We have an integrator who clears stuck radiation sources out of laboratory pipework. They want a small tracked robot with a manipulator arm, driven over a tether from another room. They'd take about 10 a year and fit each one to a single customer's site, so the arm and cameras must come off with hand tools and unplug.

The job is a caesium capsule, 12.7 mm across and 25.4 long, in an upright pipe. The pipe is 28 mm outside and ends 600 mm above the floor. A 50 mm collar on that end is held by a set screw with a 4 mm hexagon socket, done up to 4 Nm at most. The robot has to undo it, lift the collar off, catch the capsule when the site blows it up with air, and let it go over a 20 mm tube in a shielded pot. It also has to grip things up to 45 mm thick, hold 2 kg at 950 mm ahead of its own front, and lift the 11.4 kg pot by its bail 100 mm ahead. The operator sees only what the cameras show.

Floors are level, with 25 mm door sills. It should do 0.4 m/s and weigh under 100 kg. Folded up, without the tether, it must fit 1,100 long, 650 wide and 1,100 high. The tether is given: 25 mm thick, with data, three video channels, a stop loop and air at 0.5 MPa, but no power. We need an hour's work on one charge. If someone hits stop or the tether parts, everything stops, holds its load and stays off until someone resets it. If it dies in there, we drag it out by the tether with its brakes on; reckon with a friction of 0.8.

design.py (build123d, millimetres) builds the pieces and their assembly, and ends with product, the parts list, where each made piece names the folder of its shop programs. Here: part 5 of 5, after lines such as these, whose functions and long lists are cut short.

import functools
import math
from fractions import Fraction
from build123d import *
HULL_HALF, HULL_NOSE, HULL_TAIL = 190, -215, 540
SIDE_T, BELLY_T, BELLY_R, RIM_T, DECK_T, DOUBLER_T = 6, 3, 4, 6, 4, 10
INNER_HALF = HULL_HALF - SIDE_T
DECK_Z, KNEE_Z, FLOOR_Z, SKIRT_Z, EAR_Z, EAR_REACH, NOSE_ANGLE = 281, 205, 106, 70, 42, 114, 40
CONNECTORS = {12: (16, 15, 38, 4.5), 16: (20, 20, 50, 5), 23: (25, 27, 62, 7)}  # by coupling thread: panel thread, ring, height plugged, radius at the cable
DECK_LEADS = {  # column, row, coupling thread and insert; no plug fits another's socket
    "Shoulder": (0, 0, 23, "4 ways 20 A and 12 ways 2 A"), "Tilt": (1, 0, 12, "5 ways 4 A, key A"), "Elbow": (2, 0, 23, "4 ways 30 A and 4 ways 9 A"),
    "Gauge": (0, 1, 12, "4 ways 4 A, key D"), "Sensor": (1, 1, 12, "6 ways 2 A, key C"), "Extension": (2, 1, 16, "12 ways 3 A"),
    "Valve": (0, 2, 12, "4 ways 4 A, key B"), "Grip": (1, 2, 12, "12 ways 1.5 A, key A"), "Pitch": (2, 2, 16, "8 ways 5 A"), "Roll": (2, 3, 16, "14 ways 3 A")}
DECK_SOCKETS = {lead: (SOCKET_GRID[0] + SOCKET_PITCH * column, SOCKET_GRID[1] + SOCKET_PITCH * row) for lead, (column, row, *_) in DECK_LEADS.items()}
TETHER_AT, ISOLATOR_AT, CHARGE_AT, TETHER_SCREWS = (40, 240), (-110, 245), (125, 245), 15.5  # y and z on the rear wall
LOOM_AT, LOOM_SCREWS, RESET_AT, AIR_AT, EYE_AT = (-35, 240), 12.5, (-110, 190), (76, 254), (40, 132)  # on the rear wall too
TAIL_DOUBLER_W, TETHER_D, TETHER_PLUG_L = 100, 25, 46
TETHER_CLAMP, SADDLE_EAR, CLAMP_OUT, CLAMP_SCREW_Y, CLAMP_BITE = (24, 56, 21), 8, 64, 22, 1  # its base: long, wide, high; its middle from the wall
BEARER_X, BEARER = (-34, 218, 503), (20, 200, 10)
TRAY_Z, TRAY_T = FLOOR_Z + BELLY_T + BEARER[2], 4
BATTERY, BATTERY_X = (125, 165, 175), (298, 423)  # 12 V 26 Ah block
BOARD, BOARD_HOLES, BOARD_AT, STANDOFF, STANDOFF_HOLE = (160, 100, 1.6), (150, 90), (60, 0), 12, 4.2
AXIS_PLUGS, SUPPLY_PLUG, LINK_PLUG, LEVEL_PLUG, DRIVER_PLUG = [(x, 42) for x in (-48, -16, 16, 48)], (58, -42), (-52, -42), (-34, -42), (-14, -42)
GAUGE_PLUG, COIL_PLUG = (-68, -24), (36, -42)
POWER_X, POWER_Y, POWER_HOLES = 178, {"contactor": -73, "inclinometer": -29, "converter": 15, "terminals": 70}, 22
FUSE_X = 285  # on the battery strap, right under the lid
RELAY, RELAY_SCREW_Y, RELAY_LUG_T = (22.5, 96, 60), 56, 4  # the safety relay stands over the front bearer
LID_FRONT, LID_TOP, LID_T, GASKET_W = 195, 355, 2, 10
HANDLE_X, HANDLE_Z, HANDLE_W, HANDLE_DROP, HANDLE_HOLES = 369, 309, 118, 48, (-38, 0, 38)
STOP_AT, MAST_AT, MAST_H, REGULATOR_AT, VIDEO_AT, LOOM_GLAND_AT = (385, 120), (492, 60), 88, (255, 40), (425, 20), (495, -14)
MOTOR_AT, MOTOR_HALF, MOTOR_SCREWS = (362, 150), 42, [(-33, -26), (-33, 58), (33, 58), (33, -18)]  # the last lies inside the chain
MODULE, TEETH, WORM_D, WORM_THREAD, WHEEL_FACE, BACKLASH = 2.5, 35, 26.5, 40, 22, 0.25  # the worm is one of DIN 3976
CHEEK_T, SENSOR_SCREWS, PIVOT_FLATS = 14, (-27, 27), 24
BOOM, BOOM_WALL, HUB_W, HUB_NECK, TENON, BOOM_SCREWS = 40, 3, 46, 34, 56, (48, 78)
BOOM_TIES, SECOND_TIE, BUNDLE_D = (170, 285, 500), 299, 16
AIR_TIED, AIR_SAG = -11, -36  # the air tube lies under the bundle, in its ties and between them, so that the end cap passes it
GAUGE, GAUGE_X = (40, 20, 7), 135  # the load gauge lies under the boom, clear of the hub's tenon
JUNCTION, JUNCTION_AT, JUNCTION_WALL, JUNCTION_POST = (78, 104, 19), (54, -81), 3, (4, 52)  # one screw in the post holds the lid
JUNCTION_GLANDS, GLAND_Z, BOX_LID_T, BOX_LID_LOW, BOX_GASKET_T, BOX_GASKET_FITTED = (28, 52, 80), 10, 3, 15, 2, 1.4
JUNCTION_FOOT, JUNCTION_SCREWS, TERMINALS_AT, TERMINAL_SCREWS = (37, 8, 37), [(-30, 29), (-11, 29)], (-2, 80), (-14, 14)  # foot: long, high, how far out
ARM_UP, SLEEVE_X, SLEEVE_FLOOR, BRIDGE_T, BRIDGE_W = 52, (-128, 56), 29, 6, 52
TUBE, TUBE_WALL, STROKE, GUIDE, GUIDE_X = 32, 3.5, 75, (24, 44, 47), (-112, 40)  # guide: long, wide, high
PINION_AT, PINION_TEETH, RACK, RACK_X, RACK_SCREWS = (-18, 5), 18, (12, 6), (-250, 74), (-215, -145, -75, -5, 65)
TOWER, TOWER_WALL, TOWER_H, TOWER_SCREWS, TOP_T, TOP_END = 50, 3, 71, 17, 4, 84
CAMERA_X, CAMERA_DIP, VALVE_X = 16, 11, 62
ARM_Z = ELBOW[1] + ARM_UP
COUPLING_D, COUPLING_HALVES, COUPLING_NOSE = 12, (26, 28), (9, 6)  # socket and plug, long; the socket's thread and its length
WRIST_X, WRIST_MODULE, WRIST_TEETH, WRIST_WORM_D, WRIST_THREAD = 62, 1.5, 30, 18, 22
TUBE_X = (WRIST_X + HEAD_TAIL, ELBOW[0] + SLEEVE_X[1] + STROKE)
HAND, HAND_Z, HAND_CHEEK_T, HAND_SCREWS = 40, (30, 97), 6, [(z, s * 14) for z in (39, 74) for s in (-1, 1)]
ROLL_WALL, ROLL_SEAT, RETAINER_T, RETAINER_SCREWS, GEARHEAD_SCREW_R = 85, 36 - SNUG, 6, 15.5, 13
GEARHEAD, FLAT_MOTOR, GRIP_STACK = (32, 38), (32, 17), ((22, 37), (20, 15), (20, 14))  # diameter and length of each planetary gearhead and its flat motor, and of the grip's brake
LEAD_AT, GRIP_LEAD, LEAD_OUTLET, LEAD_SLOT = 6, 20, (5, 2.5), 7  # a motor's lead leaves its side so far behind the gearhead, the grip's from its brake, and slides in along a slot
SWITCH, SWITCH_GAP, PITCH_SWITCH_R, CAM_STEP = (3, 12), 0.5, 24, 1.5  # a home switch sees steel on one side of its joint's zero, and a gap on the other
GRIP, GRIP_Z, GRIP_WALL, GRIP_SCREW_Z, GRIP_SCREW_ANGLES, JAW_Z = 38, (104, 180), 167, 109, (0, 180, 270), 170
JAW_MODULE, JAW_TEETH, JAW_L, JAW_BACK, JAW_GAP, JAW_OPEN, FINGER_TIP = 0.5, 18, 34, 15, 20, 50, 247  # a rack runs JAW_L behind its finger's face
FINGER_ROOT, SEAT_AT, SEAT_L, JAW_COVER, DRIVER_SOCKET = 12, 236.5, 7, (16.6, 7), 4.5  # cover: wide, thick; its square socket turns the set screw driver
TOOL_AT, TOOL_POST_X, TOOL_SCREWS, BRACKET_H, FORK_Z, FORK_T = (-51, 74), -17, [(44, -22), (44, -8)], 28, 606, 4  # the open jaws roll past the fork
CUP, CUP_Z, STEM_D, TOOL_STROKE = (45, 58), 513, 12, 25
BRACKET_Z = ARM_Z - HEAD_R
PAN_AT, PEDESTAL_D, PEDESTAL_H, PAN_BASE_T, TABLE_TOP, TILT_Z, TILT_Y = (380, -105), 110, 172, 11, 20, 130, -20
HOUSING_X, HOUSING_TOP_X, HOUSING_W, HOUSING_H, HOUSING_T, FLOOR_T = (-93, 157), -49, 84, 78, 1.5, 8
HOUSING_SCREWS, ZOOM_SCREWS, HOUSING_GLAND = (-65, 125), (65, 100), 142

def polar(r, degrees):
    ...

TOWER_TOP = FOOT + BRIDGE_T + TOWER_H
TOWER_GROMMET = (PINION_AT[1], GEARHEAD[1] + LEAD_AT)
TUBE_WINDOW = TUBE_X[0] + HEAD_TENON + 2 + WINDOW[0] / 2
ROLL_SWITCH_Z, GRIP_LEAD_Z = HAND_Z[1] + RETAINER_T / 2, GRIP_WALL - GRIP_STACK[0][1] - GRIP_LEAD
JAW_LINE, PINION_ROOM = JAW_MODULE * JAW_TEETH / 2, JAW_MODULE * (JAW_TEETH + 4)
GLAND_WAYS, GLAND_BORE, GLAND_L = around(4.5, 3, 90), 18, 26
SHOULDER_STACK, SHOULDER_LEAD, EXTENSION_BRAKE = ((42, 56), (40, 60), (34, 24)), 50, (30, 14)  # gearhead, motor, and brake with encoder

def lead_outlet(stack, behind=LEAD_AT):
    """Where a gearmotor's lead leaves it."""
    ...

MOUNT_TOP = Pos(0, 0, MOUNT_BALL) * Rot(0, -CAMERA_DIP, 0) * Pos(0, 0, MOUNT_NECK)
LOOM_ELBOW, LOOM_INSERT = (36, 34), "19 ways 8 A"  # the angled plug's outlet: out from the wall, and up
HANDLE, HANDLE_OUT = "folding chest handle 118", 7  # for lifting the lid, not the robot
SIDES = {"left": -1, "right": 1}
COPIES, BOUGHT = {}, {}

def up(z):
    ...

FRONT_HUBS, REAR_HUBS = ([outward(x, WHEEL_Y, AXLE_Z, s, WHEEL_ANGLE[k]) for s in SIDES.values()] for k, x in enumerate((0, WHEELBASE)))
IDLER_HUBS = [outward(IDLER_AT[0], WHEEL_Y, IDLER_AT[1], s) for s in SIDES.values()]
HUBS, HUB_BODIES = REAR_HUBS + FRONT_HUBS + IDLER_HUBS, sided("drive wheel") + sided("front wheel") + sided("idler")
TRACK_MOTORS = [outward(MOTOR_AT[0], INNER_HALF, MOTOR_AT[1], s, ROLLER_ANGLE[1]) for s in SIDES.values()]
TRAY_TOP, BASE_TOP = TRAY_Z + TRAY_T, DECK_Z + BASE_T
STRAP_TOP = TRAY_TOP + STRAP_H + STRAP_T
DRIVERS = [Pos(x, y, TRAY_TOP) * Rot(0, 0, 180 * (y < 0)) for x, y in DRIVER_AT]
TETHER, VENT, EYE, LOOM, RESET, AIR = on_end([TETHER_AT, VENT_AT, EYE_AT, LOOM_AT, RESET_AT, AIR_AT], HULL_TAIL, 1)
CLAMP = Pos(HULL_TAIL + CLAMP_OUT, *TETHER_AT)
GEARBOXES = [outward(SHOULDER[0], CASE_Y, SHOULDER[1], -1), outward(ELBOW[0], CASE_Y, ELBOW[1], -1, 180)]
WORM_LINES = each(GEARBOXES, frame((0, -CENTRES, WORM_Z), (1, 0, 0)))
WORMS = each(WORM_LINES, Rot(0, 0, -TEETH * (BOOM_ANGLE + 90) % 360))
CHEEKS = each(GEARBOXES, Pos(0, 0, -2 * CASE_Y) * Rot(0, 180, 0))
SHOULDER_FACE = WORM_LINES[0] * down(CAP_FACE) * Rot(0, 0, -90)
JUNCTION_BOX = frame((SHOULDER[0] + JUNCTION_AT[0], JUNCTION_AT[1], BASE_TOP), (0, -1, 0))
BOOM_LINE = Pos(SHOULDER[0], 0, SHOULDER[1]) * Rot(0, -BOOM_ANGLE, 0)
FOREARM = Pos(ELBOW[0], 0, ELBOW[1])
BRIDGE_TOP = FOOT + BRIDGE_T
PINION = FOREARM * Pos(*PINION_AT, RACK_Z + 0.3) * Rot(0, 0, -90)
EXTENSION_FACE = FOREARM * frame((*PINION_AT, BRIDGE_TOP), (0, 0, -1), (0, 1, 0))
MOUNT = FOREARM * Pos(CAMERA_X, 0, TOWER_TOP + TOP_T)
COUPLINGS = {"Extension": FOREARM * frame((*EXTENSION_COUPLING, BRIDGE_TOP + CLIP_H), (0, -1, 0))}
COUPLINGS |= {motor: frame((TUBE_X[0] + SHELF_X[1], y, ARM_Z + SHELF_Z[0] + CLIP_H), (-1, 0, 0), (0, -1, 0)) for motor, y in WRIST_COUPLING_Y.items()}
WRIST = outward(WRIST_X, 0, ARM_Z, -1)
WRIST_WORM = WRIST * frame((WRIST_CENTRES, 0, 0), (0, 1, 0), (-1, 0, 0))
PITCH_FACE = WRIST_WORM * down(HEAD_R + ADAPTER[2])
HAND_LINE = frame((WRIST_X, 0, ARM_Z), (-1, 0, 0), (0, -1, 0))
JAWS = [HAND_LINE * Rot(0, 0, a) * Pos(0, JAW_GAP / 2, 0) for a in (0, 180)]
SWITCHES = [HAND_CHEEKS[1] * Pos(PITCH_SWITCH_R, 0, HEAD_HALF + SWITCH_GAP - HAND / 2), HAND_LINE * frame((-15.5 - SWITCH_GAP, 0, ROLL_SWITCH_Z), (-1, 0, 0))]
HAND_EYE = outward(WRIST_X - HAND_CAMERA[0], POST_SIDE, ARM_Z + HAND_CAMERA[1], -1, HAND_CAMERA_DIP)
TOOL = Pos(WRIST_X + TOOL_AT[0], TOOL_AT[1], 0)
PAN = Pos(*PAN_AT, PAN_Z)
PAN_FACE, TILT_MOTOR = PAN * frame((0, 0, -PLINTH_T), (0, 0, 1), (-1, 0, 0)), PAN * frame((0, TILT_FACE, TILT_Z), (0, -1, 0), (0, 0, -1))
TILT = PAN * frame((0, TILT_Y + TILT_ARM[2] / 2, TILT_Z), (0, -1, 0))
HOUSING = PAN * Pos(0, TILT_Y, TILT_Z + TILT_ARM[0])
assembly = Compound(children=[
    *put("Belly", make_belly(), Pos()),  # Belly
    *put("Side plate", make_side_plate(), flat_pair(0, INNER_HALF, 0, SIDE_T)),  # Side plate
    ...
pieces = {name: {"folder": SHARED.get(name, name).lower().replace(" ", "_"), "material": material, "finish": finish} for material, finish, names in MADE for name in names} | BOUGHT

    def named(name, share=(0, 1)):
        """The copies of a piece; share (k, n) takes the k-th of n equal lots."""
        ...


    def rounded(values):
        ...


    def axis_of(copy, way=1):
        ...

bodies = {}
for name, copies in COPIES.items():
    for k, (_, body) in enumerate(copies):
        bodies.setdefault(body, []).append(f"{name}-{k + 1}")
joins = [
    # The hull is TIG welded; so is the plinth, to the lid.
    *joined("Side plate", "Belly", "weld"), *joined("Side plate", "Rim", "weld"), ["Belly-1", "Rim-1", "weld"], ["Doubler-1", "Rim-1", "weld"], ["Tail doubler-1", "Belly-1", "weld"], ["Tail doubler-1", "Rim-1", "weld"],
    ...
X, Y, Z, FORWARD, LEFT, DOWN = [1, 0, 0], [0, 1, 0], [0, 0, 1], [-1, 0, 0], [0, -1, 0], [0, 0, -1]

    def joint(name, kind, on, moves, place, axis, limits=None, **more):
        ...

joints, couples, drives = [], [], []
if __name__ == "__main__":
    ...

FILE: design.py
    for k, (side, s) in enumerate(SIDES.items()):
        track, belt, shaft = f"{side} track", f"Track belt-{k + 1}", f"{side.title()} motor shaft-1"
        joints += [joint(track, "hinge", "hull", f"{side} drive wheel", REAR_HUBS[k], LEFT),
                   joint(f"{side} front wheel", "hinge", "hull", f"{side} front wheel", FRONT_HUBS[k], LEFT),
                   joint(f"{side} idler", "hinge", "hull", f"{side} idler", IDLER_HUBS[k], LEFT),
                   joint(f"{side} motor", "hinge", "hull", f"{side} motor", TRACK_MOTORS[k], LEFT),
                   joint(f"{side} handle", "hinge", "hull", f"{side} handle", Pos(HANDLE_X, s * (HULL_HALF + HANDLE_OUT), HANDLE_Z), [s, 0, 0], [0, 90], holds_by="hand")]
        couples += [{"follows": f"{side} motor", "drive": track, "between": [f"Motor sprocket-{k + 1}", f"Wheel sprocket-{k + 1}"], "belt": f"Chain-{k + 1}"},
                    {"follows": f"{side} front wheel", "drive": track, "between": [f"Wheel-{k + 3}", f"Wheel-{k + 1}"], "belt": belt},
                    {"follows": f"{side} idler", "drive": track, "between": [f"Idler-{k + 1}", f"Wheel-{k + 1}"], "belt": belt}]
        drives += [{"joint": track, "by": [f"{side.title()} track motor-1", shaft], "rated": 29, "peak": 55, "speed": 360, "brake": True}]
    CLOSE, OPEN = -JAW_GAP / 2, (JAW_OPEN - JAW_GAP) / 2
    joints += [  # The arm is stowed: it unfolds before forearm, wrist and camera head use their whole ranges.
        joint("shoulder", "hinge", "hull", "boom", GEARBOXES[0], LEFT, [0, 130]),
        joint("shoulder worm", "hinge", "hull", "shoulder worm", WORM_LINES[0], X),
        joint("elbow", "hinge", "boom", "sleeve", GEARBOXES[1], Y, [0, 150]),
        joint("elbow worm", "hinge", "sleeve", "elbow worm", WORM_LINES[1], FORWARD),
        joint("extension", "slide", "sleeve", "forearm", FOREARM * up(ARM_UP), FORWARD, [-STROKE, STROKE], after={"elbow": 40}),
        joint("extension pinion", "hinge", "sleeve", "extension pinion", PINION, Z),
        joint("wrist pitch", "hinge", "forearm", "hand", WRIST, Y, [-80, 40], after={"elbow": 40}),
        joint("wrist worm", "hinge", "forearm", "wrist worm", WRIST_WORM, Z),
        joint("wrist roll", "hinge", "hand", "gripper", HAND_LINE * up(HAND_Z[1]), FORWARD, [-180, 180]),
        joint("grip", "slide", "gripper", "upper jaw", JAWS[0] * up(JAW_Z), Z, [CLOSE, OPEN]),
        joint("grip pinion", "hinge", "gripper", "grip pinion", HAND_LINE * up(JAW_Z), FORWARD),
        joint("lower jaw", "slide", "gripper", "lower jaw", JAWS[1] * up(JAW_Z), DOWN, [CLOSE, OPEN]),
        joint("tool", "slide", "forearm", "tool", TOOL * up(BRACKET_Z), DOWN, [0, TOOL_STROKE]),
        joint("pan", "hinge", "hull", "pedestal", PAN, Z, [-170, 170], after={"shoulder": 75}),
        joint("tilt", "hinge", "pedestal", "camera", TILT, Y, [-45, 45], after={"shoulder": 75}),
    ]
    couples += [
        {"follows": "shoulder worm", "drive": "shoulder", "ratio": -TEETH, "between": ["Worm-1", "Worm wheel-1"]},
        {"follows": "elbow worm", "drive": "elbow", "ratio": -TEETH, "between": ["Worm-2", "Worm wheel-2"]},
        {"follows": "wrist worm", "drive": "wrist pitch", "ratio": WRIST_TEETH, "between": ["Wrist worm-1", "Wrist wheel-1"]},
        {"follows": "extension pinion", "drive": "extension", "ratio": -math.degrees(2 / PINION_TEETH), "between": ["Extension pinion-1", "Rack-1"]},
        {"follows": "grip pinion", "drive": "grip", "ratio": math.degrees(1 / JAW_LINE), "between": ["Grip pinion-1", "Jaw rack-1"]},
        {"follows": "lower jaw", "drive": "grip pinion", "ratio": math.radians(JAW_LINE), "between": ["Jaw rack-2", "Grip pinion-1"]},
    ]
    # Ratings: the gearmotor's torque through a worm at 45 %, through the extension's rack at 85 %, and through the jaws' racks at 60 %, since they rub in their ways;
    # peaks are the drivers' current limits.
    drives += [
        {"joint": "shoulder", "by": ["Shoulder motor-1", "Shoulder motor shaft-1"], "rated": 230, "peak": 300, "speed": 8, "brake": True},
        {"joint": "elbow", "by": ["Elbow motor-1", "Elbow motor output-1"], "rated": 90, "peak": 150, "speed": 10, "brake": True},
        {"joint": "extension", "by": ["Extension motor-1", "Extension motor shaft-1"], "rated": 300, "peak": 450, "speed": 15, "brake": True},
        {"joint": "wrist pitch", "by": ["Pitch motor-1", "Pitch motor shaft-1"], "rated": 32, "peak": 42, "speed": 15},
        {"joint": "wrist roll", "by": ["Roll motor-1", "Roll motor shaft-1"], "rated": 5, "peak": 7.5, "speed": 60},
        {"joint": "grip", "by": ["Grip motor-1", "Grip motor shaft-1"], "rated": 120, "peak": 165, "speed": 10, "brake": True},
        {"joint": "tool", "by": ["Air cylinder-1", "Air piston-1"], "rated": 85, "peak": 100, "speed": 50},
        {"joint": "pan", "by": ["Head motor-1", "Head motor shaft-1"], "rated": 5, "peak": 8, "speed": 6},
        {"joint": "tilt", "by": ["Head motor-2", "Head motor shaft-2"], "rated": 5, "peak": 8, "speed": 6},
    ]
    stops = [
        {"joint": "extension", "at": -STROKE, "between": ["Stop block-1", "Bridge-1"]}, {"joint": "extension", "at": STROKE, "between": ["End cap-1", "Sleeve-1"]},
        {"joint": "grip", "at": CLOSE, "between": ["Finger-1", "Finger-2"]}, {"joint": "grip", "at": OPEN, "between": ["Jaw rack-1", "Jaw stop screw-1"]},
        {"joint": "tool", "at": 0, "between": ["Air piston-1", "Air cylinder-1"]}, {"joint": "tool", "at": TOOL_STROKE, "between": ["Air piston-1", "Air cylinder-1"]},
    ]

    # ------------------------------------------------------------ order of assembly
    def fit(*names, share=(0, 1), way=1, travel=60, **more):
        """Steps that bring in pieces or copies, along their own z (way 1 or -1) or from a given side."""
        lots = {}
        copies = [copy for name in names for copy in (named(name, share) if name in COPIES else [name])]
        for copy in copies:
            lots.setdefault(tuple(axis_of(copy if len(names) == 1 else copies[0], way) if isinstance(way, int) else way), []).append(copy)
        return [{"put": lot, **({} if {"path", "in_place"} & set(more) else {"from": list(side), "travel": travel}), **more} for side, lot in lots.items()]

    def rings(name, number, way=1, travel=60):
        return fit(f"{name} outer-{number}", f"{name} inner-{number}", way=way, travel=travel)

    def first(*copies):
        return [{"put": list(copies)}]

    def group(name, steps):
        return [{"group": name, "steps": steps}]

    def bring(name, way=None, travel=100, **more):
        return [{"put": ["@" + name], **(more or {"from": way, "travel": travel})}]

    def hub(k):
        inward, n = axis_of(f"Hub cover-{k + 1}", -1), k + 1
        steps = first((named("Wheel") + named("Idler"))[k]) + rings("Hub bearing", 2 * n, -1) + fit(f"Outer spacer-{n}", way=-1) + fit(f"Inner spacer-{n}", way=-1)
        steps += rings("Hub bearing", 2 * n - 1, -1) + fit(f"Hub cover-{n}", way=-1)
        steps += fit(f"Wheel plug screw-{n}") if k < 4 else []
        if k < 2:  # The closed chain is laid round both sprockets on the bench, and slides on with them.
            steps += fit(f"Wheel sprocket-{n}", way=inward) + fit("Sprocket screw", share=(k, 2)) + fit(f"Motor sprocket-{n}") + fit(f"Chain-{n}", in_place="wound")
        else:
            steps += fit("Hub cover screw", share=(k - 2, 4))
        return group(HUB_BODIES[k], steps) + bring(HUB_BODIES[k], axis_of(f"Hub cover-{n}")) + fit(f"Hub washer-{n}") + fit(f"Hub bolt-{n}")

    def gearbox(k, case, cover):
        n, half = k + 1, (k, 2)
        steps = first(case) + fit("Case dowel", share=half) + fit(f"Pivot seal-{n}", way=-1) + fit(f"Grease nipple-{n}")
        # The 6204 is pressed onto the shaft by its inner ring; the cover, warmed to 80 C, slips over its outer ring.
        steps += group(f"pivot {n}", first(f"Pivot shaft-{n}") + fit(f"Worm wheel-{n}") + fit(f"Thrust washer-{2 * n - 1}") + rings("Cover bearing", n)) + bring(f"pivot {n}", LEFT, 130)
        steps += fit(f"Worm-{n}", travel=110, lead=math.pi * MODULE, at=rounded(WORMS[k].position))
        steps += rings("Worm bearing", 2 * n - 1) + rings("Worm bearing", 2 * n) + fit("Worm shim", share=half) + fit("Worm cap", share=half) + fit("Worm cap screw", share=half)
        steps += fit(cover, way=LEFT, travel=100) + fit("Gear cover screw", share=half)
        return steps + fit(f"Boom hub-{n}", way=Y, travel=80) + fit(f"Thrust washer-{2 * n}") + group(f"cheek {n}", first(f"Pivot cheek-{n}") + rings("Pivot bearing", n, -1)) + bring(f"cheek {n}", Y) + fit(f"Joint sensor-{n}", f"Joint sensor shaft-{n}") + fit("Sensor screw", share=half)

    hull = first("Belly-1") + fit("Bearer", travel=200) + fit("Tail doubler", way=Z, travel=200) + fit("Side plate-1", way=LEFT) + fit("Axle tube", way=DOWN) + fit("Side plate-2", way=Y)
    hull += group("rim", first("Rim-1") + fit("Doubler", way=DOWN)) + bring("rim", Z)
    for k, (side, s) in enumerate(SIDES.items()):
        hull += fit(f"{side.title()} track motor-1", f"{side.title()} motor shaft-1", path=[[0, -s * 48, 0], [0, 0, 200]]) + fit("Track motor washer", share=(k, 2)) + fit("Track motor screw", share=(k, 2)) + fit(f"Covered motor screw-{k + 1}")
        hull += group(f"{side} strut", first(f"Strut-{k + 1}") + fit(f"Idler axle-{k + 1}") + fit(f"Hub washer-{k + 7}") + fit(f"Hub bolt-{k + 7}")) + bring(f"{side} strut", [0, s, 0])
        hull += fit(f"Nut plate-{k + 1}", path=[[0, -s * 60, 0], [200, 0, 0], [0, 0, 200]])
    hull += fit("Strut washer") + fit("Strut bolt") + fit("Tension block") + fit("Tension block screw")
    for n, s in enumerate([*SIDES.values()] * 2, 1):
        hull += group(f"jack {n}", first(f"Tension screw-{n}") + fit(f"Tension nut-{n}", way=-1))
        hull += bring(f"jack {n}", axis_of(f"Tension screw-{n}", 1), 40) if n <= len(SIDES) else bring(f"jack {n}", path=[[40, 0, 0], [0, -s * 50, 0], [0, 0, 150]])
    hull += group("tray", first("Tray-1") + fit("Standoff", way=DOWN) + fit("Edge trim-1", way=Y, travel=20) + fit("Edge trim-2", way=LEFT, travel=20)) + bring("tray", Z, 200) + fit("Tray screw", travel=200)
    for unit in ("Control board", "Board screw", "Dual driver", "Brushless driver", "Contactor", "Inclinometer", "Converter", "Terminal block", "Unit screw", "Safety relay", "Relay screw", "Battery-1", "Battery-2"):
        hull += fit(unit, travel=220)
    strap = first("Battery strap-1") + fit("Strap stud", way=DOWN, travel=180) + fit("Battery pad", way=DOWN, travel=180) + fit("Battery end pad", way=DOWN, travel=180)
    hull += group("strap", strap + fit("Fuse block") + fit("Strap nut")) + bring("strap", Z, 220) + fit("Strap screw", travel=220)
    hull += fit("Tether socket") + fit("Loom socket") + fit("Socket screw") + fit("Air union") + fit("Tow eye") + fit("Tether bracket", way=X) + fit("Bracket bolt", travel=130)
    hull += fit("Reset button") + fit("Panel nut-5", path=[[-40, 0, 0], [0, 0, 150]]) + fit("Isolator") + fit("Charging socket") + fit("Panel nut-1", "Panel nut-2", path=[[-40, 0, 0], [0, 0, 100]])
    running_gear = fit("Chain fence-1", way=LEFT) + fit("Chain fence-2", way=Y) + fit("Fence screw") + fit("Axle", travel=540) + fit("Axle spacer", travel=90) + [step for k in range(len(HUBS)) for step in hub(k)]
    # A belt is laid on while its strut is slack, and is then jacked tight; it is called wound, and so is a chain
    running_gear += fit("Sprocket washer") + fit("Sprocket end screw")
    running_gear += fit("Chain cover-1", way=LEFT) + fit("Chain cover-2", way=Y) + fit("Chain cover screw")
    for k, (side, s) in enumerate(SIDES.items()):
        steps = first(f"Slide strip-{k + 1}") + fit(f"Guide plate-{k + 1}", f"Guide plate-{k + 3}", way=[0, s, 0]) + fit("Strip bolt", share=(k, 2), travel=70) + fit("Strip nut", share=(k, 2))
        running_gear += fit("Guide post", share=(k, 2), travel=100) + group(f"{side} guide", steps) + bring(f"{side} guide", [0, s, 0]) + fit("Guide screw", share=(k, 2), travel=100)
    running_gear += fit("Track belt", in_place="wound")
    # The sockets go into the deck on the bench; their leads are plugged into drivers and board while it is held over the hull.
    deck = group("deck", first("Deck-1") + fit(*(f"{lead} deck socket" for lead in DECK_LEADS)))
    deck += fit("Nose deck", travel=80) + bring("deck", Z, 250) + fit("Deck screw") + fit("Lid gasket") + fit("Tie mount") + fit("Driver rest") + fit("Rest screw") + fit("Rest magnet")

    gripper = first("Gripper body-1") + fit("Grip motor", "Grip motor shaft", way=-1, travel=90) + fit("Grip motor screw") + fit("Cable bush") + fit("Grip pinion")
    gripper += fit("Jaw rack") + fit("Jaw cover") + fit("Jaw cover screw") + fit("Jaw stop screw") + fit("Finger") + fit("Finger screw")
    hand = first("Roll housing-1") + fit("Roll motor", "Roll motor shaft", way=-1, travel=80) + fit("Roll motor screw") + rings("Crossed roller", 1) + fit("Roll hub") + fit("Roll hub washer") + fit("Roll hub screw")
    hand += fit("Roll retainer") + fit("Retainer screw") + group("gripper", gripper) + bring("gripper", FORWARD) + fit("Gripper screw")
    hand += group("hand camera", first("Camera post-1") + fit("Bullet camera-2") + fit("Hand camera screw")) + bring("hand camera", Z) + fit("Camera post screw")
    wrist = first("Wrist head-1") + fit("Home flag", way=Y) + fit("Flag screw") + rings("Wrist bearing", 2, -1) + rings("Wrist worm bearing", 2, -1, 70)
    wrist += group("wrist wheel", first("Wrist shaft-1") + fit("Wrist key") + fit("Wrist wheel")) + bring("wrist wheel", LEFT)
    # The upper bearing goes onto the worm on the bench. A sleeve on both its rings presses the worm home, against an anvil under the lower inner ring.
    wrist += group("wrist worm", first("Wrist worm-1") + rings("Wrist worm bearing", 1))
    wrist += fit("@wrist worm", way=Z, lead=math.pi * WRIST_MODULE, at=rounded(WRIST_WORM.position)) + fit("Wrist head plug")
    wrist += group("wrist cover", first("Wrist cover-1") + rings("Wrist bearing", 1, -1)) + bring("wrist cover", LEFT) + fit("Wrist cover screw")
    wrist += fit("Wrist shim") + fit("Wrist adapter") + fit("Wrist coupling") + fit("Pitch motor", "Pitch motor shaft", way=Z) + fit("Pitch motor screw")
    wrist += group("hand", hand) + bring("hand", FORWARD) + fit("Hand cheek") + fit("Hand cheek screw") + fit("Home switch")
    tool = first("Tool bracket-1") + fit("Air cylinder", "Air piston", travel=70) + fit("Tool post", way=DOWN) + fit("Tool post screw") + fit("Tool stem", way=DOWN)
    tool += fit("Tool fork", way=DOWN) + fit("Tool fork screw") + fit("Catching cup", way=DOWN) + fit("Cup screw", travel=80) + fit("Cup flap", way=DOWN)
    forearm = first("Forearm tube-1") + fit("Rack") + fit("Rack screw") + fit("Stop block") + fit("Stop block screw") + fit("Tube guide-1", way=X, travel=280) + fit("Tube guide-2", way=X, travel=130)
    forearm += fit("End cap") + fit("End cap screw") + fit("End cap gland", "Gland insert") + fit("Sleeve", way=DOWN)
    bridge = first("Bridge-1") + fit("Pinion bush", way=Z) + fit("Extension motor", "Extension motor shaft", way=Z) + fit("Extension motor screw") + fit("Extension pinion", way=DOWN) + fit("Pinion set screw")
    forearm += group("bridge", bridge) + bring("bridge", Z) + fit("Sleeve screw")
    top = first("Top plate-1") + fit("Camera mount") + fit("Mount screw") + fit("Air valve", way=DOWN) + fit("Valve screw")
    elbow = gearbox(1, "Elbow case-1", "Elbow cover-1") + fit("Elbow motor", "Elbow motor output") + fit("Elbow motor screw") + group("forearm", forearm) + bring("forearm", Z) + fit("Elbow foot screw") + fit("Coupling clip-1", way=Z) + fit("Clip screw-1")
    elbow += group("tower", first("Tower-1") + fit("Tower grommet")) + bring("tower", Z) + group("top", top) + bring("top", Z) + fit("Tower screw", travel=100) + fit("Bullet camera-1")
    elbow += group("wrist", wrist) + bring("wrist", FORWARD) + fit("Coupling shelf", way=Y) + fit("Tenon screw") + fit(*named("Coupling clip")[1:], way=Z) + fit(*named("Clip screw")[1:])
    elbow += group("air tool", tool) + bring("air tool", Y) + fit("Tool bracket screw")
    elbow += [step for motor in COUPLINGS for step in fit(f"{motor} lead socket", way=-1, travel=22) + fit(f"{motor} lead plug", travel=10)]
    shoulder = gearbox(0, "Shoulder case-1", "Shoulder cover-1") + fit("Shoulder motor", "Shoulder motor shaft", way=X) + fit("Shoulder motor screw")
    box = first("Junction box-1") + fit("Box terminals") + fit("Terminal screw") + fit("Box gland") + fit("Motor gland") + fit("Box gasket")
    shoulder += fit("Shoulder base", way=DOWN) + fit("Shoulder foot screw") + group("junction box", box) + bring("junction box", LEFT) + fit("Box foot screw") + fit("Box lid") + fit("Box screw")
    along_boom = rounded(Plane(BOOM_LINE).x_dir)
    arm = group("shoulder", shoulder) + bring("shoulder", Z) + fit("Base bolt") + fit("Boom tube", way=along_boom, travel=80) + fit("Boom screw", share=(0, 2), travel=20)
    arm += group("elbow", elbow) + bring("elbow", along_boom, 80) + fit("Boom screw", share=(1, 2), travel=20) + fit("Boom gauge", travel=20) + fit("Cable tie", in_place="tied")

    tilt = first("Tilt bracket-1") + fit("Head motor-2", "Head motor shaft-2", way=Y) + fit("Head motor screw", share=(1, 2)) + fit("Tilt arm") + fit("Head washer-2") + fit("Head end screw-2")
    lid = first("Lid-1") + fit("Plinth") + fit("Keeper") + fit("Keeper rivet") + [step for n in (1, 2) for step in fit(f"Handle plate-{n}", f"Handle bail-{n}", f"Handle grip-{n}")] + fit("Handle rivet")
    lid += fit("Stop button") + fit("Panel nut-3") + fit("Breather") + fit("Panel nut-4") + fit("Cable mast") + fit("Mast washer") + fit("Mast screw") + fit("Mast bush") + fit("Air regulator") + fit("Video driver") + fit("Lid unit screw") + fit("Loom gland") + fit("Gland nut")
    lid += fit("Head motor-1", "Head motor shaft-1", way=DOWN, travel=140) + fit("Head motor screw", share=(0, 2)) + fit("Pan base") + fit("Pan base screw", travel=120) + rings("Crossed roller", 2)
    lid += fit("Turntable") + fit("Head washer-1") + fit("Head end screw-1") + group("tilt", tilt) + bring("tilt", Z) + fit("Tilt bracket screw") + fit("Pedestal shell", travel=210) + fit("Shell screw") + fit("Shell plug")
    lid += fit("Housing floor") + fit("Tilt arm screw") + fit("Housing gland", travel=30) + fit("Zoom camera") + fit("Zoom camera screw") + group("hood", first("Camera housing-1") + fit("Window") + fit("Roof screw") + fit("Roof nut")) + bring("hood", Z) + fit("Housing screw")
    order = hull + running_gear + deck + group("lid", lid) + bring("lid", Z) + fit("Latch") + fit("Latch screw") + fit("Loom plug") + arm + fit(*(f"{lead} deck plug" for lead in DECK_LEADS), travel=30)
    order += fit("Set screw driver", way=Z) + fit("Tether plug") + fit("Tether clamp", way=X) + fit("Tether saddle") + fit("Clamp screw")

    # ------------------------------------------------------------ cables
    # Rails
    #   24 V battery: two 12 V 26 Ah blocks in series, the isolator in their minus lead; fused 60 A to the contactor, 10 A to the charging socket, 5 A to converter and safety relay.
    #   24 V drives, 60 A: from the contactor through the terminal block's breakers to the track driver (50 A), the arm driver (15 A), the brushless drivers (4 A and 2 A) and the board (2 A).
    #   12 V, 3 A: from the converter to the video driver, the three cameras, the board's logic and, along the serial line, the drivers' logic. It stays on after a stop, so link and counts are kept.
    #   5 V, 0.2 A: the board's regulator, for its controller, the link, the boom's gauge, the inclinometer and the camera head's angle sensors.
    #   Air, 0.5 MPa: from the tether through the regulator to the valve.
    # Stop: the console's button, through the tether, and the lid's lie in series in both channels of the safety relay, whose contacts feed the contactor's coil.
    #   Either button, a parted tether or an unplugged lid drops the relay and cuts all motors and the valve's coils; the brakes fall in, and the valve leaves the tool where it is.
    #   The relay stays off until the loop is whole and a reset button, on the console or the rear wall, is pressed and let go; the contactor's mirror contact lies in that circuit.
    #   The coil's return runs through a transistor on the board, which senses the relay's contacts and the drives' rail. After a stop, or 0.2 s without link, it clears every command,
    #   and closes the contactor again only on a new order from the console with all sticks at rest.
    # Loads (peak current), each with its brake and its encoder or sensor in the same cable
    #   Dual driver 1: left and right track motor, 25 A each, on cores of 4 mm2; its feed, like the battery's leads, is two single cores of 10 mm2.
    #   Dual driver 2: shoulder motor, 7 A, and its sensor, 14 cores through the junction box; elbow motor, 4.5 A, 8 cores; both on 1 mm2 and on the power ways of their M23 plugs.
    #     The elbow's sensor has 6 cores of its own. The driver's feed is 1.5 mm2.
    #   Brushless driver 1: wrist pitch 1.7 A, 8 cores, and wrist roll 1.5 A, 12 cores with both home switches; 0.25 mm2.
    #     A switch tells on which side of zero its joint stands; the joint creeps toward zero at a third of its current, and gives up once it has counted more than its range.
    #   Brushless driver 2: extension 1 A, 10 cores, and grip 0.5 A, 10 cores; after the isolator has been off, each finds its zero at its stop.
    #   Board: pan 0.6 A, tilt 0.6 A, zoom 0.2 A, two valve coils of 0.1 A, the contactor's coil of 0.2 A; the boom's gauge; the inclinometer; the tether's RS-485 link; the serial line to the four drivers.
    # The arm and the camera head unplug at the deck's ten sockets. Nothing ties the lid inside: its loom, its air tube and its video leads unplug from outside.
    # The forearm's harness is threaded from the end cap with its couplings first, and the motors' own leads plug into these.
    BLACK_WIRE, RED_WIRE, GREY_WIRE, PINK_WIRE, CLEAR_TUBE = "black rubber", "#b02820 plastic", "grey plastic", "#d9959a plastic", "#e8e4e0 plastic"

    def cable(d, finish, *way):
        """A cable through points; a body's name says what carries the points after it, and a point may bring its direction."""
        body, points = "hull", []
        for item in way:
            if isinstance(item, str):
                body = item
            else:
                points.append((body, Vector(*item[:3]), Vector(*item[3]) if len(item) > 3 else None))
        through = []
        for k, (body, here, heading) in enumerate(points):
            before, after = here - points[max(k - 1, 0)][1], points[min(k + 1, len(points) - 1)][1] - here
            heading = heading or sum((step.normalized() for step in (before, after) if step.length), Vector())
            through.append([body, [round(v, 1) + 0.0 for v in here], [round(v, 2) + 0.0 for v in heading.normalized()]])
        return {"d": d, "finish": finish, "through": through}

    def at(place, point=(0, 0, 0), heading=None):
        """A point and direction that are given in a piece's own frame."""
        origin = (place * Pos(*point)).position
        return (*origin, tuple((place * Pos(*point) * Pos(*heading)).position - origin)) if heading else tuple(origin)

    def post(x, y, top, count, width):
        """The terminals on a unit's top, by number and heading."""
        return lambda k, way: (x, y + (k - (count - 1) / 2) * (width - 10) / (count - 1), top + 7, way)

    contactor, level, converter, terminal = (post(POWER_X, y, TRAY_TOP + height, count, width) for y, (height, count, width) in zip(POWER_Y.values(), ((52, 2, 40), (16, 2, 30), (24, 4, 40), (36, 6, 60))))
    fuse = post(FUSE_X, 0, STRAP_TOP + 22, 4, 40)
    coil = lambda y, way: (POWER_X - POWER_HOLES + 5.5, POWER_Y["contactor"] + y, TRAY_TOP + 38, way)
    pole = lambda n, s, way: (BATTERY_X[n], s * 60, FLOOR_Z + BELLY_T + BATTERY[2] + 12, way)
    driver = lambda n, x, way: at(DRIVERS[n], (x, -23, 20), way)
    plug = lambda where, way: (BOARD_AT[0] + where[0], BOARD_AT[1] + where[1], TRAY_Z + STANDOFF + BOARD[2] + 4, way)
    panel = lambda where, dz, way: (HULL_TAIL - 36, where[0], where[1] + dz, way)
    relay = lambda y, way: (BEARER_X[0] + RELAY[0] / 2 - 6, y, TRAY_TOP + RELAY[2] - 8, way)
    from_gland = lambda u, v: (LOOM_GLAND_AT[0] + u, LOOM_GLAND_AT[1] + v, LID_TOP - 8, DOWN)
    from_deck = lambda lead: (*DECK_SOCKETS[lead], DECK_Z + CONNECTORS[DECK_LEADS[lead][2]][2], Z)
    into, out_of = lambda motor: at(COUPLINGS[motor], (0, 0, 0), Z), lambda motor: at(COUPLINGS[motor], (0, 0, sum(COUPLING_HALVES)), Z)
    beside_boom = lambda x, z: at(BOOM_LINE, (x, (BOOM + BUNDLE_D) / 2, z), X)
    box_gland = lambda n, way: [at(JUNCTION_BOX, (JUNCTION[0] / 2 + x, JUNCTION_GLANDS[n], GLAND_Z), way) for x in (-9, 24)[::way[0]]]

    def to_loom(k):
        """The k-th of four leads, past the batteries' left side to the socket in the rear wall."""
        y, z = -91, 250 + 5 * k
        return [(240, y, z, X), (478, y, z, X), (500, -68 - k, z - 8, (0, 1, -0.3)), at(LOOM, (0, 4 * k - 6, -14), Z)]

    def service_loop(lead, d, terminal):
        """From a socket forward under the nose deck, and back to its terminal: the deck lifts by 300 with all leads plugged in."""
        (x, y), r, top, turn = DECK_SOCKETS[lead], 4.2 * d, DECK_Z - 35, -135
        lane, low = y + 9 * (DECK_LEADS[lead][0] - 1), top - 2 * r
        return [(x, y, DECK_Z - 10, DOWN), (x - 28, (y + lane) / 2, top, FORWARD), (turn, lane, top, FORWARD), (turn - r, lane, top - r, DOWN), (turn, lane, low, X),
                (terminal[0] - 45, terminal[1], low, X), terminal]

    def loop_from_deck(lead):
        """From a plug on the deck, over those ahead of it."""
        x, y, z, _ = from_deck(lead)
        return [from_deck(lead), (x / 2 + 14, y + (78 - y) / 4, z + x / 3, FORWARD)]

    def past_shoulder(u, v):
        """Along the deck and round the shoulder's axis, so far off the bundle's middle."""
        deck_run = [(-12, 82, 300, 0), (-75, 94, 300, 10), (-158, 98, 345, 70), (-150, 80, 412, 135), (-82, 50, 436, 165)]
        return [(x + v * math.sin(math.radians(a)), y + u, z + v * math.cos(math.radians(a))) for x, y, z, a in deck_run]

    def bundle(k):
        """The k-th of nine cables from the deck, past the shoulder's axis, up the far side of the boom and under the elbow."""
        u, v = polar(5.7, 45 * k) if k < 8 else (0, 0)
        points = past_shoulder(u, v)
        points += ["boom", *(at(BOOM_LINE, (x, (BOOM + BUNDLE_D) / 2 + u, -v), X) for x in BOOM_TIES)]
        return points + [at(BOOM_LINE, (x, 29 + u, z - v)) for x, z in ((575, -42), (635, -72))]

    def through_forearm(k, motor):
        """Through the gland, along the tube, out of its window and into the motor's coupling."""
        (y, z), (x_end, y_end, z_end, _) = GLAND_WAYS[k], into(motor)
        gland_x, out = TUBE_X[1] + 22 + GLAND_L, TUBE_WINDOW + 2 * k - 1
        return ["sleeve", (476, 70 + y, 652 + z), "forearm", (500 + y, 124, 690 + z), (552 + y, 104 + y, 732 + z), (582 + y, 42, ARM_Z - 4 + z), (gland_x, y, ARM_Z + z, FORWARD), (TUBE_X[1] - 20, y, ARM_Z + z, FORWARD),
                (TUBE_WINDOW + 70, y - 4, ARM_Z + z, FORWARD), (out + 16, -6, ARM_Z + 5 - 5 * k, FORWARD), (out, 10, ARM_Z + 5 - 5 * k, Y), (out, y_end - out + x_end, z_end - 2 * k, Y), into(motor)]

    BEHIND_ELBOW = lambda y: ["sleeve", (478, y, 680), (501, y, 750), (492, y, 822)]
    TO_CYLINDER = lambda n: at(TOOL, (0, 22, BRACKET_Z + BRACKET_H + (7, 55)[n]), LEFT)
    VALVE = FOREARM * Pos(VALVE_X, 0, TOWER_TOP)
    ROLL_LEAD = at(HAND_LINE * up(ROLL_WALL), lead_outlet((GEARHEAD, FLAT_MOTOR)), LEFT)

    cables = [
        # Tether, and the video trunk that is laced to it
        cable(TETHER_D, "#4a4440 rubber", at(TETHER, (0, 0, TETHER_PLUG_L), Z), at(CLAMP, (TETHER_CLAMP[0] / 2, 0, 0), X), (725, 40, 272), (800, 40, 312)),
        cable(6, BLACK_WIRE, (VIDEO_AT[0] + 10, VIDEO_AT[1], LID_TOP + 28, Z), (479, 30, 427), (530, 40, 410), (556, 40, 338), at(TETHER, (0, 13, 36), (0, -1, 0.3))),
        # Supply: plus through the fuses, minus through the isolator to the last terminal
        cable(6, RED_WIRE, pole(0, -1, Z), (293, -40, 341), fuse(0, DOWN)),
        cable(6, RED_WIRE, fuse(1, Z), (258, -14, 343), (219, -44, 295, DOWN), (212, -66, 232), contactor(0, DOWN)),
        cable(6, RED_WIRE, contactor(1, Z), (178, -20, 232), terminal(0, DOWN)),
        cable(6, BLACK_WIRE, pole(0, 1, Z), (360, 60, 326), pole(1, 1, DOWN)),
        cable(6, BLACK_WIRE, pole(1, -1, Z), (438, -84, 326), (455, -110, 290, DOWN), panel(ISOLATOR_AT, 5, X)),
        cable(6, BLACK_WIRE, panel(ISOLATOR_AT, -5, FORWARD), (330, -102, 240, FORWARD), (228, -92, 240), (205, 0, 250), (194, 72, 232), terminal(5, DOWN)),
        cable(4, RED_WIRE, panel(CHARGE_AT, 4, FORWARD), (400, 112, 250), (322, 100, 290), (304, 70, 338), (294, 26, 344), fuse(2, DOWN)),
        cable(4, BLACK_WIRE, panel(CHARGE_AT, -4, (-1, -0.6, -0.4)), (497, 90, 222), (502, 0, 205), (497, -80, 226), panel(ISOLATOR_AT, 5, (1, -0.6, 0.4))),
        cable(3, RED_WIRE, fuse(3, Z), (262, 14, 334), (219, 6, 295, DOWN), (200, 0, 215), converter(0, DOWN)),
        cable(3, BLACK_WIRE, converter(1, Z), (190, 50, 198), terminal(5, DOWN)),
        # Safety relay: its supply; the stop loop by tether and lid; the reset; the contactor's coil and mirror contact; the coil's return through the board
        cable(3, RED_WIRE, fuse(3, Z), (266, 24, 338), (219, 18, 295, DOWN), (190, 10, 226), (40, 8, 176), relay(8, FORWARD)),
        cable(3, BLACK_WIRE, relay(22, X), (60, 26, 178), (150, 88, 198), terminal(5, DOWN)),
        cable(4, GREY_WIRE, relay(36, X), (70, 46, 188), (160, 70, 240), (235, 92, 250, X), (470, 92, 250, X), (500, 68, 240, LEFT), at(TETHER, (4, -6, -18), Z)),
        cable(3, GREY_WIRE, at(TETHER, (-6, -6, -18), DOWN), (506, 18, 232, LEFT), (508, -14, 232, LEFT), at(LOOM, (5, -4, -14), Z)),
        cable(4, GREY_WIRE, relay(-22, X), (70, -30, 190), (165, -76, 240), *to_loom(0)),
        cable(3, GREY_WIRE, relay(-8, X), (80, -14, 186), (170, -42, 222), (214, -86, 222), (250, -93, 205, X), (440, -95, 192), panel(RESET_AT, 0, X)),
        cable(4, GREY_WIRE, relay(-36, X), (60, -54, 176), coil(6, X)),
        cable(3, BLACK_WIRE, coil(-6, FORWARD), (122, -66, 170), plug(COIL_PLUG, DOWN)),
        # The lid's loom, 19 cores outside; inside it parts to the stop button, the video driver and the pan motor
        cable(9, BLACK_WIRE, at(LOOM, (0, LOOM_ELBOW[1], LOOM_ELBOW[0]), Y), (574, -30, 368, Z), (534, -22, 420, FORWARD), (*LOOM_GLAND_AT, LID_TOP + 25, DOWN), from_gland(0, 0)),
        cable(4, GREY_WIRE, from_gland(0, 2), (482, 8, 326), (452, 96, 312), (408, 120, 298, FORWARD), (*STOP_AT, LID_TOP - 36, Z)),
        cable(4, RED_WIRE, from_gland(-2, 0), (462, 0, 322), (VIDEO_AT[0], VIDEO_AT[1] - 2.5, LID_TOP, Z)),
        cable(3, GREY_WIRE, from_gland(2, 0), (462, 6, 316), (VIDEO_AT[0], VIDEO_AT[1] + 2.5, LID_TOP, Z)),
        cable(4, GREY_WIRE, from_gland(0, -2), (474, -30, 324), (380, -72, 336), (324, -100, 330), at(PAN_FACE, (80, 0, -33), Z)),
        # The track driver has a single core for each pole; the other feeds hold both
        cable(6, RED_WIRE, terminal(2, Z), (116, 72, 204), driver(0, 22, DOWN)),
        cable(6, BLACK_WIRE, terminal(5, Z), (112, 100, 214), driver(0, 15, DOWN)),
        cable(7, BLACK_WIRE, terminal(1, Z), (150, 66, 192), driver(1, 21, DOWN)),
        cable(5, BLACK_WIRE, terminal(3, Z), (150, 20, 205), plug(SUPPLY_PLUG, DOWN)),
        cable(5, BLACK_WIRE, terminal(4, Z), (140, 10, 222), (30, -66, 200), driver(2, -21, DOWN)),
        cable(5, BLACK_WIRE, terminal(4, Z), (152, 0, 212), (130, -66, 186), driver(3, -21, DOWN)),
        cable(3, RED_WIRE, converter(2, Z), (150, -12, 182), plug((SUPPLY_PLUG[0] + 5, SUPPLY_PLUG[1]), DOWN)),
        cable(4, RED_WIRE, converter(3, Z), (186, 4, 228), (206, -70, 256), *to_loom(1)),
        # Link, inclinometer and serial line
        cable(4, GREY_WIRE, at(TETHER, (6, 0, -18), DOWN), (501, 70, 242, (-0.3, 1, 0.1)), (460, 95, 258), (235, 93, 258), (160, -5, 236), (25, -34, 190), plug(LINK_PLUG, DOWN)),
        cable(3, GREY_WIRE, level(0, Z), (105, -32, 178), plug(LEVEL_PLUG, DOWN)),
        cable(4, GREY_WIRE, plug(DRIVER_PLUG, Z), (72, 20, 185), driver(1, 12, DOWN)),
        cable(4, GREY_WIRE, driver(1, 5, Z), (70, 88, 176), driver(0, 8, DOWN)),
        cable(4, GREY_WIRE, driver(0, 3, Z), (26, 0, 180), driver(2, -12, DOWN)),
        cable(4, GREY_WIRE, driver(2, -5, Z), (70, -84, 176), driver(3, -12, DOWN)),
        # Tracks
        cable(10, BLACK_WIRE, driver(0, -20, Z), (14, 10, 216), (85, -122, 204), (MOTOR_AT[0] - 196, 39 - INNER_HALF, MOTOR_AT[1] + 42, X)),
        cable(10, BLACK_WIRE, driver(0, -7, Z), (62, 130, 196), (MOTOR_AT[0] - 196, INNER_HALF - 39, MOTOR_AT[1] + 42, X)),
        # From the deck's sockets to drivers and board
        *(cable(d, finish, *service_loop(lead, d, end)) for lead, d, finish, end in [
            ("Shoulder", 7, RED_WIRE, driver(1, -3, DOWN)), ("Elbow", 6, BLACK_WIRE, driver(1, -12, DOWN)), ("Sensor", 3, GREY_WIRE, driver(1, -21, DOWN)),
            ("Tilt", 4, BLACK_WIRE, plug(AXIS_PLUGS[1], DOWN)), ("Valve", 3, GREY_WIRE, plug(AXIS_PLUGS[3], DOWN)), ("Gauge", 3, GREY_WIRE, plug(GAUGE_PLUG, DOWN)),
            ("Pitch", 4, PINK_WIRE, driver(2, 15, DOWN)), ("Roll", 4.5, PINK_WIRE, driver(2, 5, DOWN)), ("Extension", 4, BLACK_WIRE, driver(3, 15, DOWN)), ("Grip", 4, PINK_WIRE, driver(3, 5, DOWN))]),
        # Shoulder
        cable(7, RED_WIRE, from_deck("Shoulder"), (62, -10, 374, LEFT), (70, -56, 338), (44, -91, 314), *box_gland(0, FORWARD), at(JUNCTION_BOX, (-8, 36, GLAND_Z)), at(JUNCTION_BOX, (-17, TERMINALS_AT[1] - 9, GLAND_Z), Y)),
        cable(6, BLACK_WIRE, at(JUNCTION_BOX, (TERMINALS_AT[0] + 22, TERMINALS_AT[1], GLAND_Z), X), *box_gland(2, X), (2, -70, 372), at(SHOULDER_FACE, lead_outlet(SHOULDER_STACK, SHOULDER_LEAD), LEFT)),
        cable(3, BLACK_WIRE, at(JUNCTION_BOX, (15, TERMINALS_AT[1] - 9, GLAND_Z), LEFT), *box_gland(1, X), (-14, -66, 350), (-25, 10, 326), (-85, 68, 332), at(CHEEKS[0], (-13, -13, CHEEK_T + 16), (1, 1, 0))),
        cable(3, GREY_WIRE, *loop_from_deck("Gauge"), *past_shoulder(11, 0), "boom", at(BOOM_LINE, (GAUGE_X - 8, 44, -10)), at(BOOM_LINE, (GAUGE_X, GAUGE[1] / 2, -(BOOM + GAUGE[2]) / 2), LEFT)),
        # Elbow, extension and valve
        cable(6, BLACK_WIRE, *loop_from_deck("Elbow"), *bundle(8), "sleeve", (468, 0, 682), (462, -60, 715), (405, -92, 732), (335, -98, 735), (290, -86, 724, (-0.5, 1, -0.4))),
        cable(3, GREY_WIRE, *loop_from_deck("Sensor"), *bundle(0), "sleeve", (445, 52, 680), at(CHEEKS[1], (13, 13, CHEEK_T + 16), (-1, -1, 0))),
        cable(4, BLACK_WIRE, *loop_from_deck("Extension"), *bundle(1), "sleeve", (474, 40, 690), (466, 62, 765), (424, 64, 797), into("Extension")),
        cable(4, BLACK_WIRE, "sleeve", out_of("Extension"), (400, -39, 815, Z), (409, -20, 835, Y), (404, -4, 832),
              at(FOREARM, (PINION_AT[0] + TOWER / 2 + 4, TOWER_GROMMET[0], BRIDGE_TOP + TOWER_GROMMET[1]), FORWARD), at(EXTENSION_FACE, lead_outlet((GEARHEAD, FLAT_MOTOR)), LEFT)),
        cable(3, GREY_WIRE, *loop_from_deck("Valve"), *bundle(2), "sleeve", (480, 28, 692), (484, 28, 770), (468, 8, 803), at(VALVE, (7, 6, -52), FORWARD)),
        # Wrist pitch, wrist roll with both home switches, and grip
        *(cable(d, PINK_WIRE, *loop_from_deck(motor), *bundle(place), *through_forearm(k, motor)) for k, (motor, d, place) in enumerate([("Roll", 4.5, 5), ("Pitch", 4, 4), ("Grip", 4, 3)])),
        cable(4, PINK_WIRE, "forearm", out_of("Pitch"), (76, 53, 780, Z), (90, 48, 830), at(PITCH_FACE, lead_outlet((GEARHEAD, FLAT_MOTOR)), LEFT)),
        cable(4.5, PINK_WIRE, "forearm", out_of("Roll"), "hand", (66, 41, 786), (41, 18, 819), ROLL_LEAD),
        cable(2.5, BLACK_WIRE, "hand", at(SWITCHES[0], (0, 0, SWITCH[1]), Z), (35, 42, 768), (28, 20, 792), ROLL_LEAD),
        cable(2.5, BLACK_WIRE, "hand", at(SWITCHES[1], (0, 0, SWITCH[1]), Z), (-24, 40, 762), (2, 30, 788), (16, 10, 794), ROLL_LEAD),
        cable(4, PINK_WIRE, "forearm", out_of("Grip"), "hand", (58, 60, 800), (-5, 36, 796), (-38, 52, 768), (-64, 42, 788),
              "gripper", (-54, 12, 802), at(HAND_LINE, (0, GRIP / 2 + 2, GRIP_LEAD_Z), LEFT), at(HAND_LINE * up(GRIP_WALL), lead_outlet(GRIP_STACK, GRIP_LEAD), LEFT)),
        # Camera head: pan, tilt and zoom
        cable(4, GREY_WIRE, plug(AXIS_PLUGS[0], Z), (70, 4, 200), (175, -66, 254), *to_loom(2)),
        cable(8, BLACK_WIRE, from_deck("Tilt"), (97, -14, 354, LEFT), (86, -60, 330), (98, -122, 302), (135, -146, 300), (168, -134, 332), (215, -118, 402), (272, -96, 455),
              "pedestal", at(PAN, (-PEDESTAL_D / 2 - 4, 18, 112), X), at(PAN, (-20, 18, 112), X)),
        cable(3, GREY_WIRE, plug(AXIS_PLUGS[2], Z), (112, 4, 204), (184, -64, 260), *to_loom(3)),
        cable(5, BLACK_WIRE, (VIDEO_AT[0] + 26, VIDEO_AT[1] + 8, LID_TOP + 14, X), (472, 42, 386, (0, 0.6, 1)), (464, 57, 412, (0, 0.3, 1)), (MAST_AT[0] - 9, MAST_AT[1], LID_TOP + MAST_H - 12, X), (MAST_AT[0] + 10, MAST_AT[1], LID_TOP + MAST_H - 12, X),
              (544, 68, 410), (558, 58, 335), (556, 0, 296), (556, -52, 345), (546, -68, 425), (524, -96, 505), "camera", at(HOUSING, (HOUSING_GLAND, 0, -26), Z), at(HOUSING, (HOUSING_GLAND, 0, FLOOR_T), Z), at(HOUSING, (128, 0, 34), (-1, 0, 0.6))),
        # Arm cameras
        cable(4, BLACK_WIRE, (VIDEO_AT[0] - 26, VIDEO_AT[1] - 6, LID_TOP + 16, FORWARD), (300, 12, 398), (194, 45, 412), (113, 56, 416), (62, 64, 380), (26, 74, 320), *bundle(6), *BEHIND_ELBOW(26),
              (486, 12, 925), at(MOUNT * MOUNT_TOP, (30, 0, 18), FORWARD)),
        cable(4, BLACK_WIRE, (VIDEO_AT[0] - 26, VIDEO_AT[1] + 6, LID_TOP + 16, FORWARD), (300, 22, 402), (194, 50, 408), (132, 70, 390), (74, 108, 352), (34, 98, 306), *bundle(7), *BEHIND_ELBOW(32),
              (456, 32, 864), (401, 32, 860), (317, 30, 842), (255, 10, 852), "forearm", (201, 0, 877), (138, -14, 888), "hand", (100, -34, 892), at(HAND_EYE, (30, 0, 18), FORWARD)),
        # Air
        cable(4, CLEAR_TUBE, at(TETHER, (-6, 6, -18), DOWN), (502, 55, 252, Y), at(AIR, (0, 0, -19), Z)),
        cable(4, CLEAR_TUBE, at(AIR, (0, 0, 12), Z), (570, 78, 274, Z), (560, 84, 345), (525, 86, 374, FORWARD), (275, 88, 374, FORWARD), (REGULATOR_AT[0], REGULATOR_AT[1] + 28, LID_TOP + 19, LEFT)),
        cable(4, PINK_WIRE, (REGULATOR_AT[0] - 42, REGULATOR_AT[1], LID_TOP + 22, FORWARD), (150, 14, 380), (112, -20, 345), (124, -38, 298), (166, -44, 300), (174, -46, 352), (138, -54, 384), (104, -68, 348),
              (126, -84, 302), (170, -82, 308), (176, -58, 368), (136, -14, 408), (106, 24, 446),
              "boom", beside_boom(BOOM_TIES[1], AIR_TIED), beside_boom(SECOND_TIE, AIR_TIED), beside_boom(350, AIR_SAG), beside_boom(440, AIR_SAG), beside_boom(BOOM_TIES[2], AIR_TIED),
              at(BOOM_LINE, (560, 34, -48)), at(BOOM_LINE, (620, 44, -72)),
              "sleeve", (482, 42, 695), (486, 44, 800), (440, 40, 842), (394, 17, 846, (0, -1, 0)), at(VALVE, (-22, 0, -12), X)),
        cable(4, CLEAR_TUBE, "sleeve", at(VALVE, (-22, 7, -26), FORWARD), (388, 36, 836), (325, 42, 850), (279, 38, 878), (232, 40, 923), "forearm", (185, 45, 942), (126, 62, 932), (68, 100, 880), (24, 120, 824), TO_CYLINDER(1)),
        cable(4, CLEAR_TUBE, "sleeve", at(VALVE, (-22, -7, -26), FORWARD), (398, 16, 826), (378, 42, 828), (325, 48, 844), (270, 46, 868), "forearm", (150, 56, 905), (78, 76, 932), (38, 102, 885), (16, 126, 800), TO_CYLINDER(0)),
    ]

    product = {
        "name": "Tracked source-recovery robot with five-axis arm",
        "yearly": 10,
        "pieces": pieces, "bodies": bodies, "joins": joins, "joints": joints, "couples": couples, "drives": drives, "stops": stops, "cables": cables, "order": order,
        # The payload hangs by its bail in the lower finger's seat. Load chart, at seven tenths at most of the load that tips the hull over its front axle in the worst pose:
        #   11.4 kg to 300 ahead of the shoulder, 6 kg to 600, 4 kg to 900, 2.5 kg to the full reach.
        # The board works the reach out from the joints' sensors, and reads the load's moment from the gauge on the boom, whichever joint takes the load up, at rest too.
        # At full reach the gauge shows 30 microstrain a kg, 12 counts. Beyond the chart, or if its lead parts, only moves that lower the moment or set the load down are left.
        # Laden, or with the tool past 300, it holds the tracks to 0.1 m/s, from which a braked stop can't tip the hull; at 3 degrees nose down its inclinometer stops tracks and outward moves.
        # With the arm folded and empty the tracks stop only at 10 degrees, and are held to 0.1 m/s from 3 on, since the nose dips by 7 as it comes off a sill.
        "tools": [{"on": "Finger-2", "at": [WRIST_X - SEAT_AT, 0, ARM_Z], "payload_kg": 11.4}],
        "show": [
            {"move": {"left track": 360, "right track": 360}, "seconds": 1},
            {"move": {"shoulder": 75, "elbow": 45}, "seconds": 1.5},
            {"move": {"shoulder": 105, "elbow": 70, "extension": 60, "wrist pitch": -45, "grip": OPEN, "pan": 25, "tilt": -20}, "seconds": 1.2},
            {"move": {"wrist roll": 180, "grip": CLOSE + 6.35, "tool": TOOL_STROKE}, "seconds": 1},
            {"move": {"shoulder": 40, "elbow": 40, "extension": -40, "wrist pitch": 0, "wrist roll": 0, "tool": 0, "pan": 0, "tilt": 0}, "seconds": 1.3},
        ],
        "spec": {"grams": 88000, "volts": 24,
                 # The braked robot is dragged by its tether: 0.8 of its weight, straight back or from the side.
                 "loads": [{"on": "Tether clamp-1", "newtons": 690, "way": way, "at": [HULL_TAIL + CLAMP_OUT, *TETHER_AT]} for way in (X, Y)]},
    }
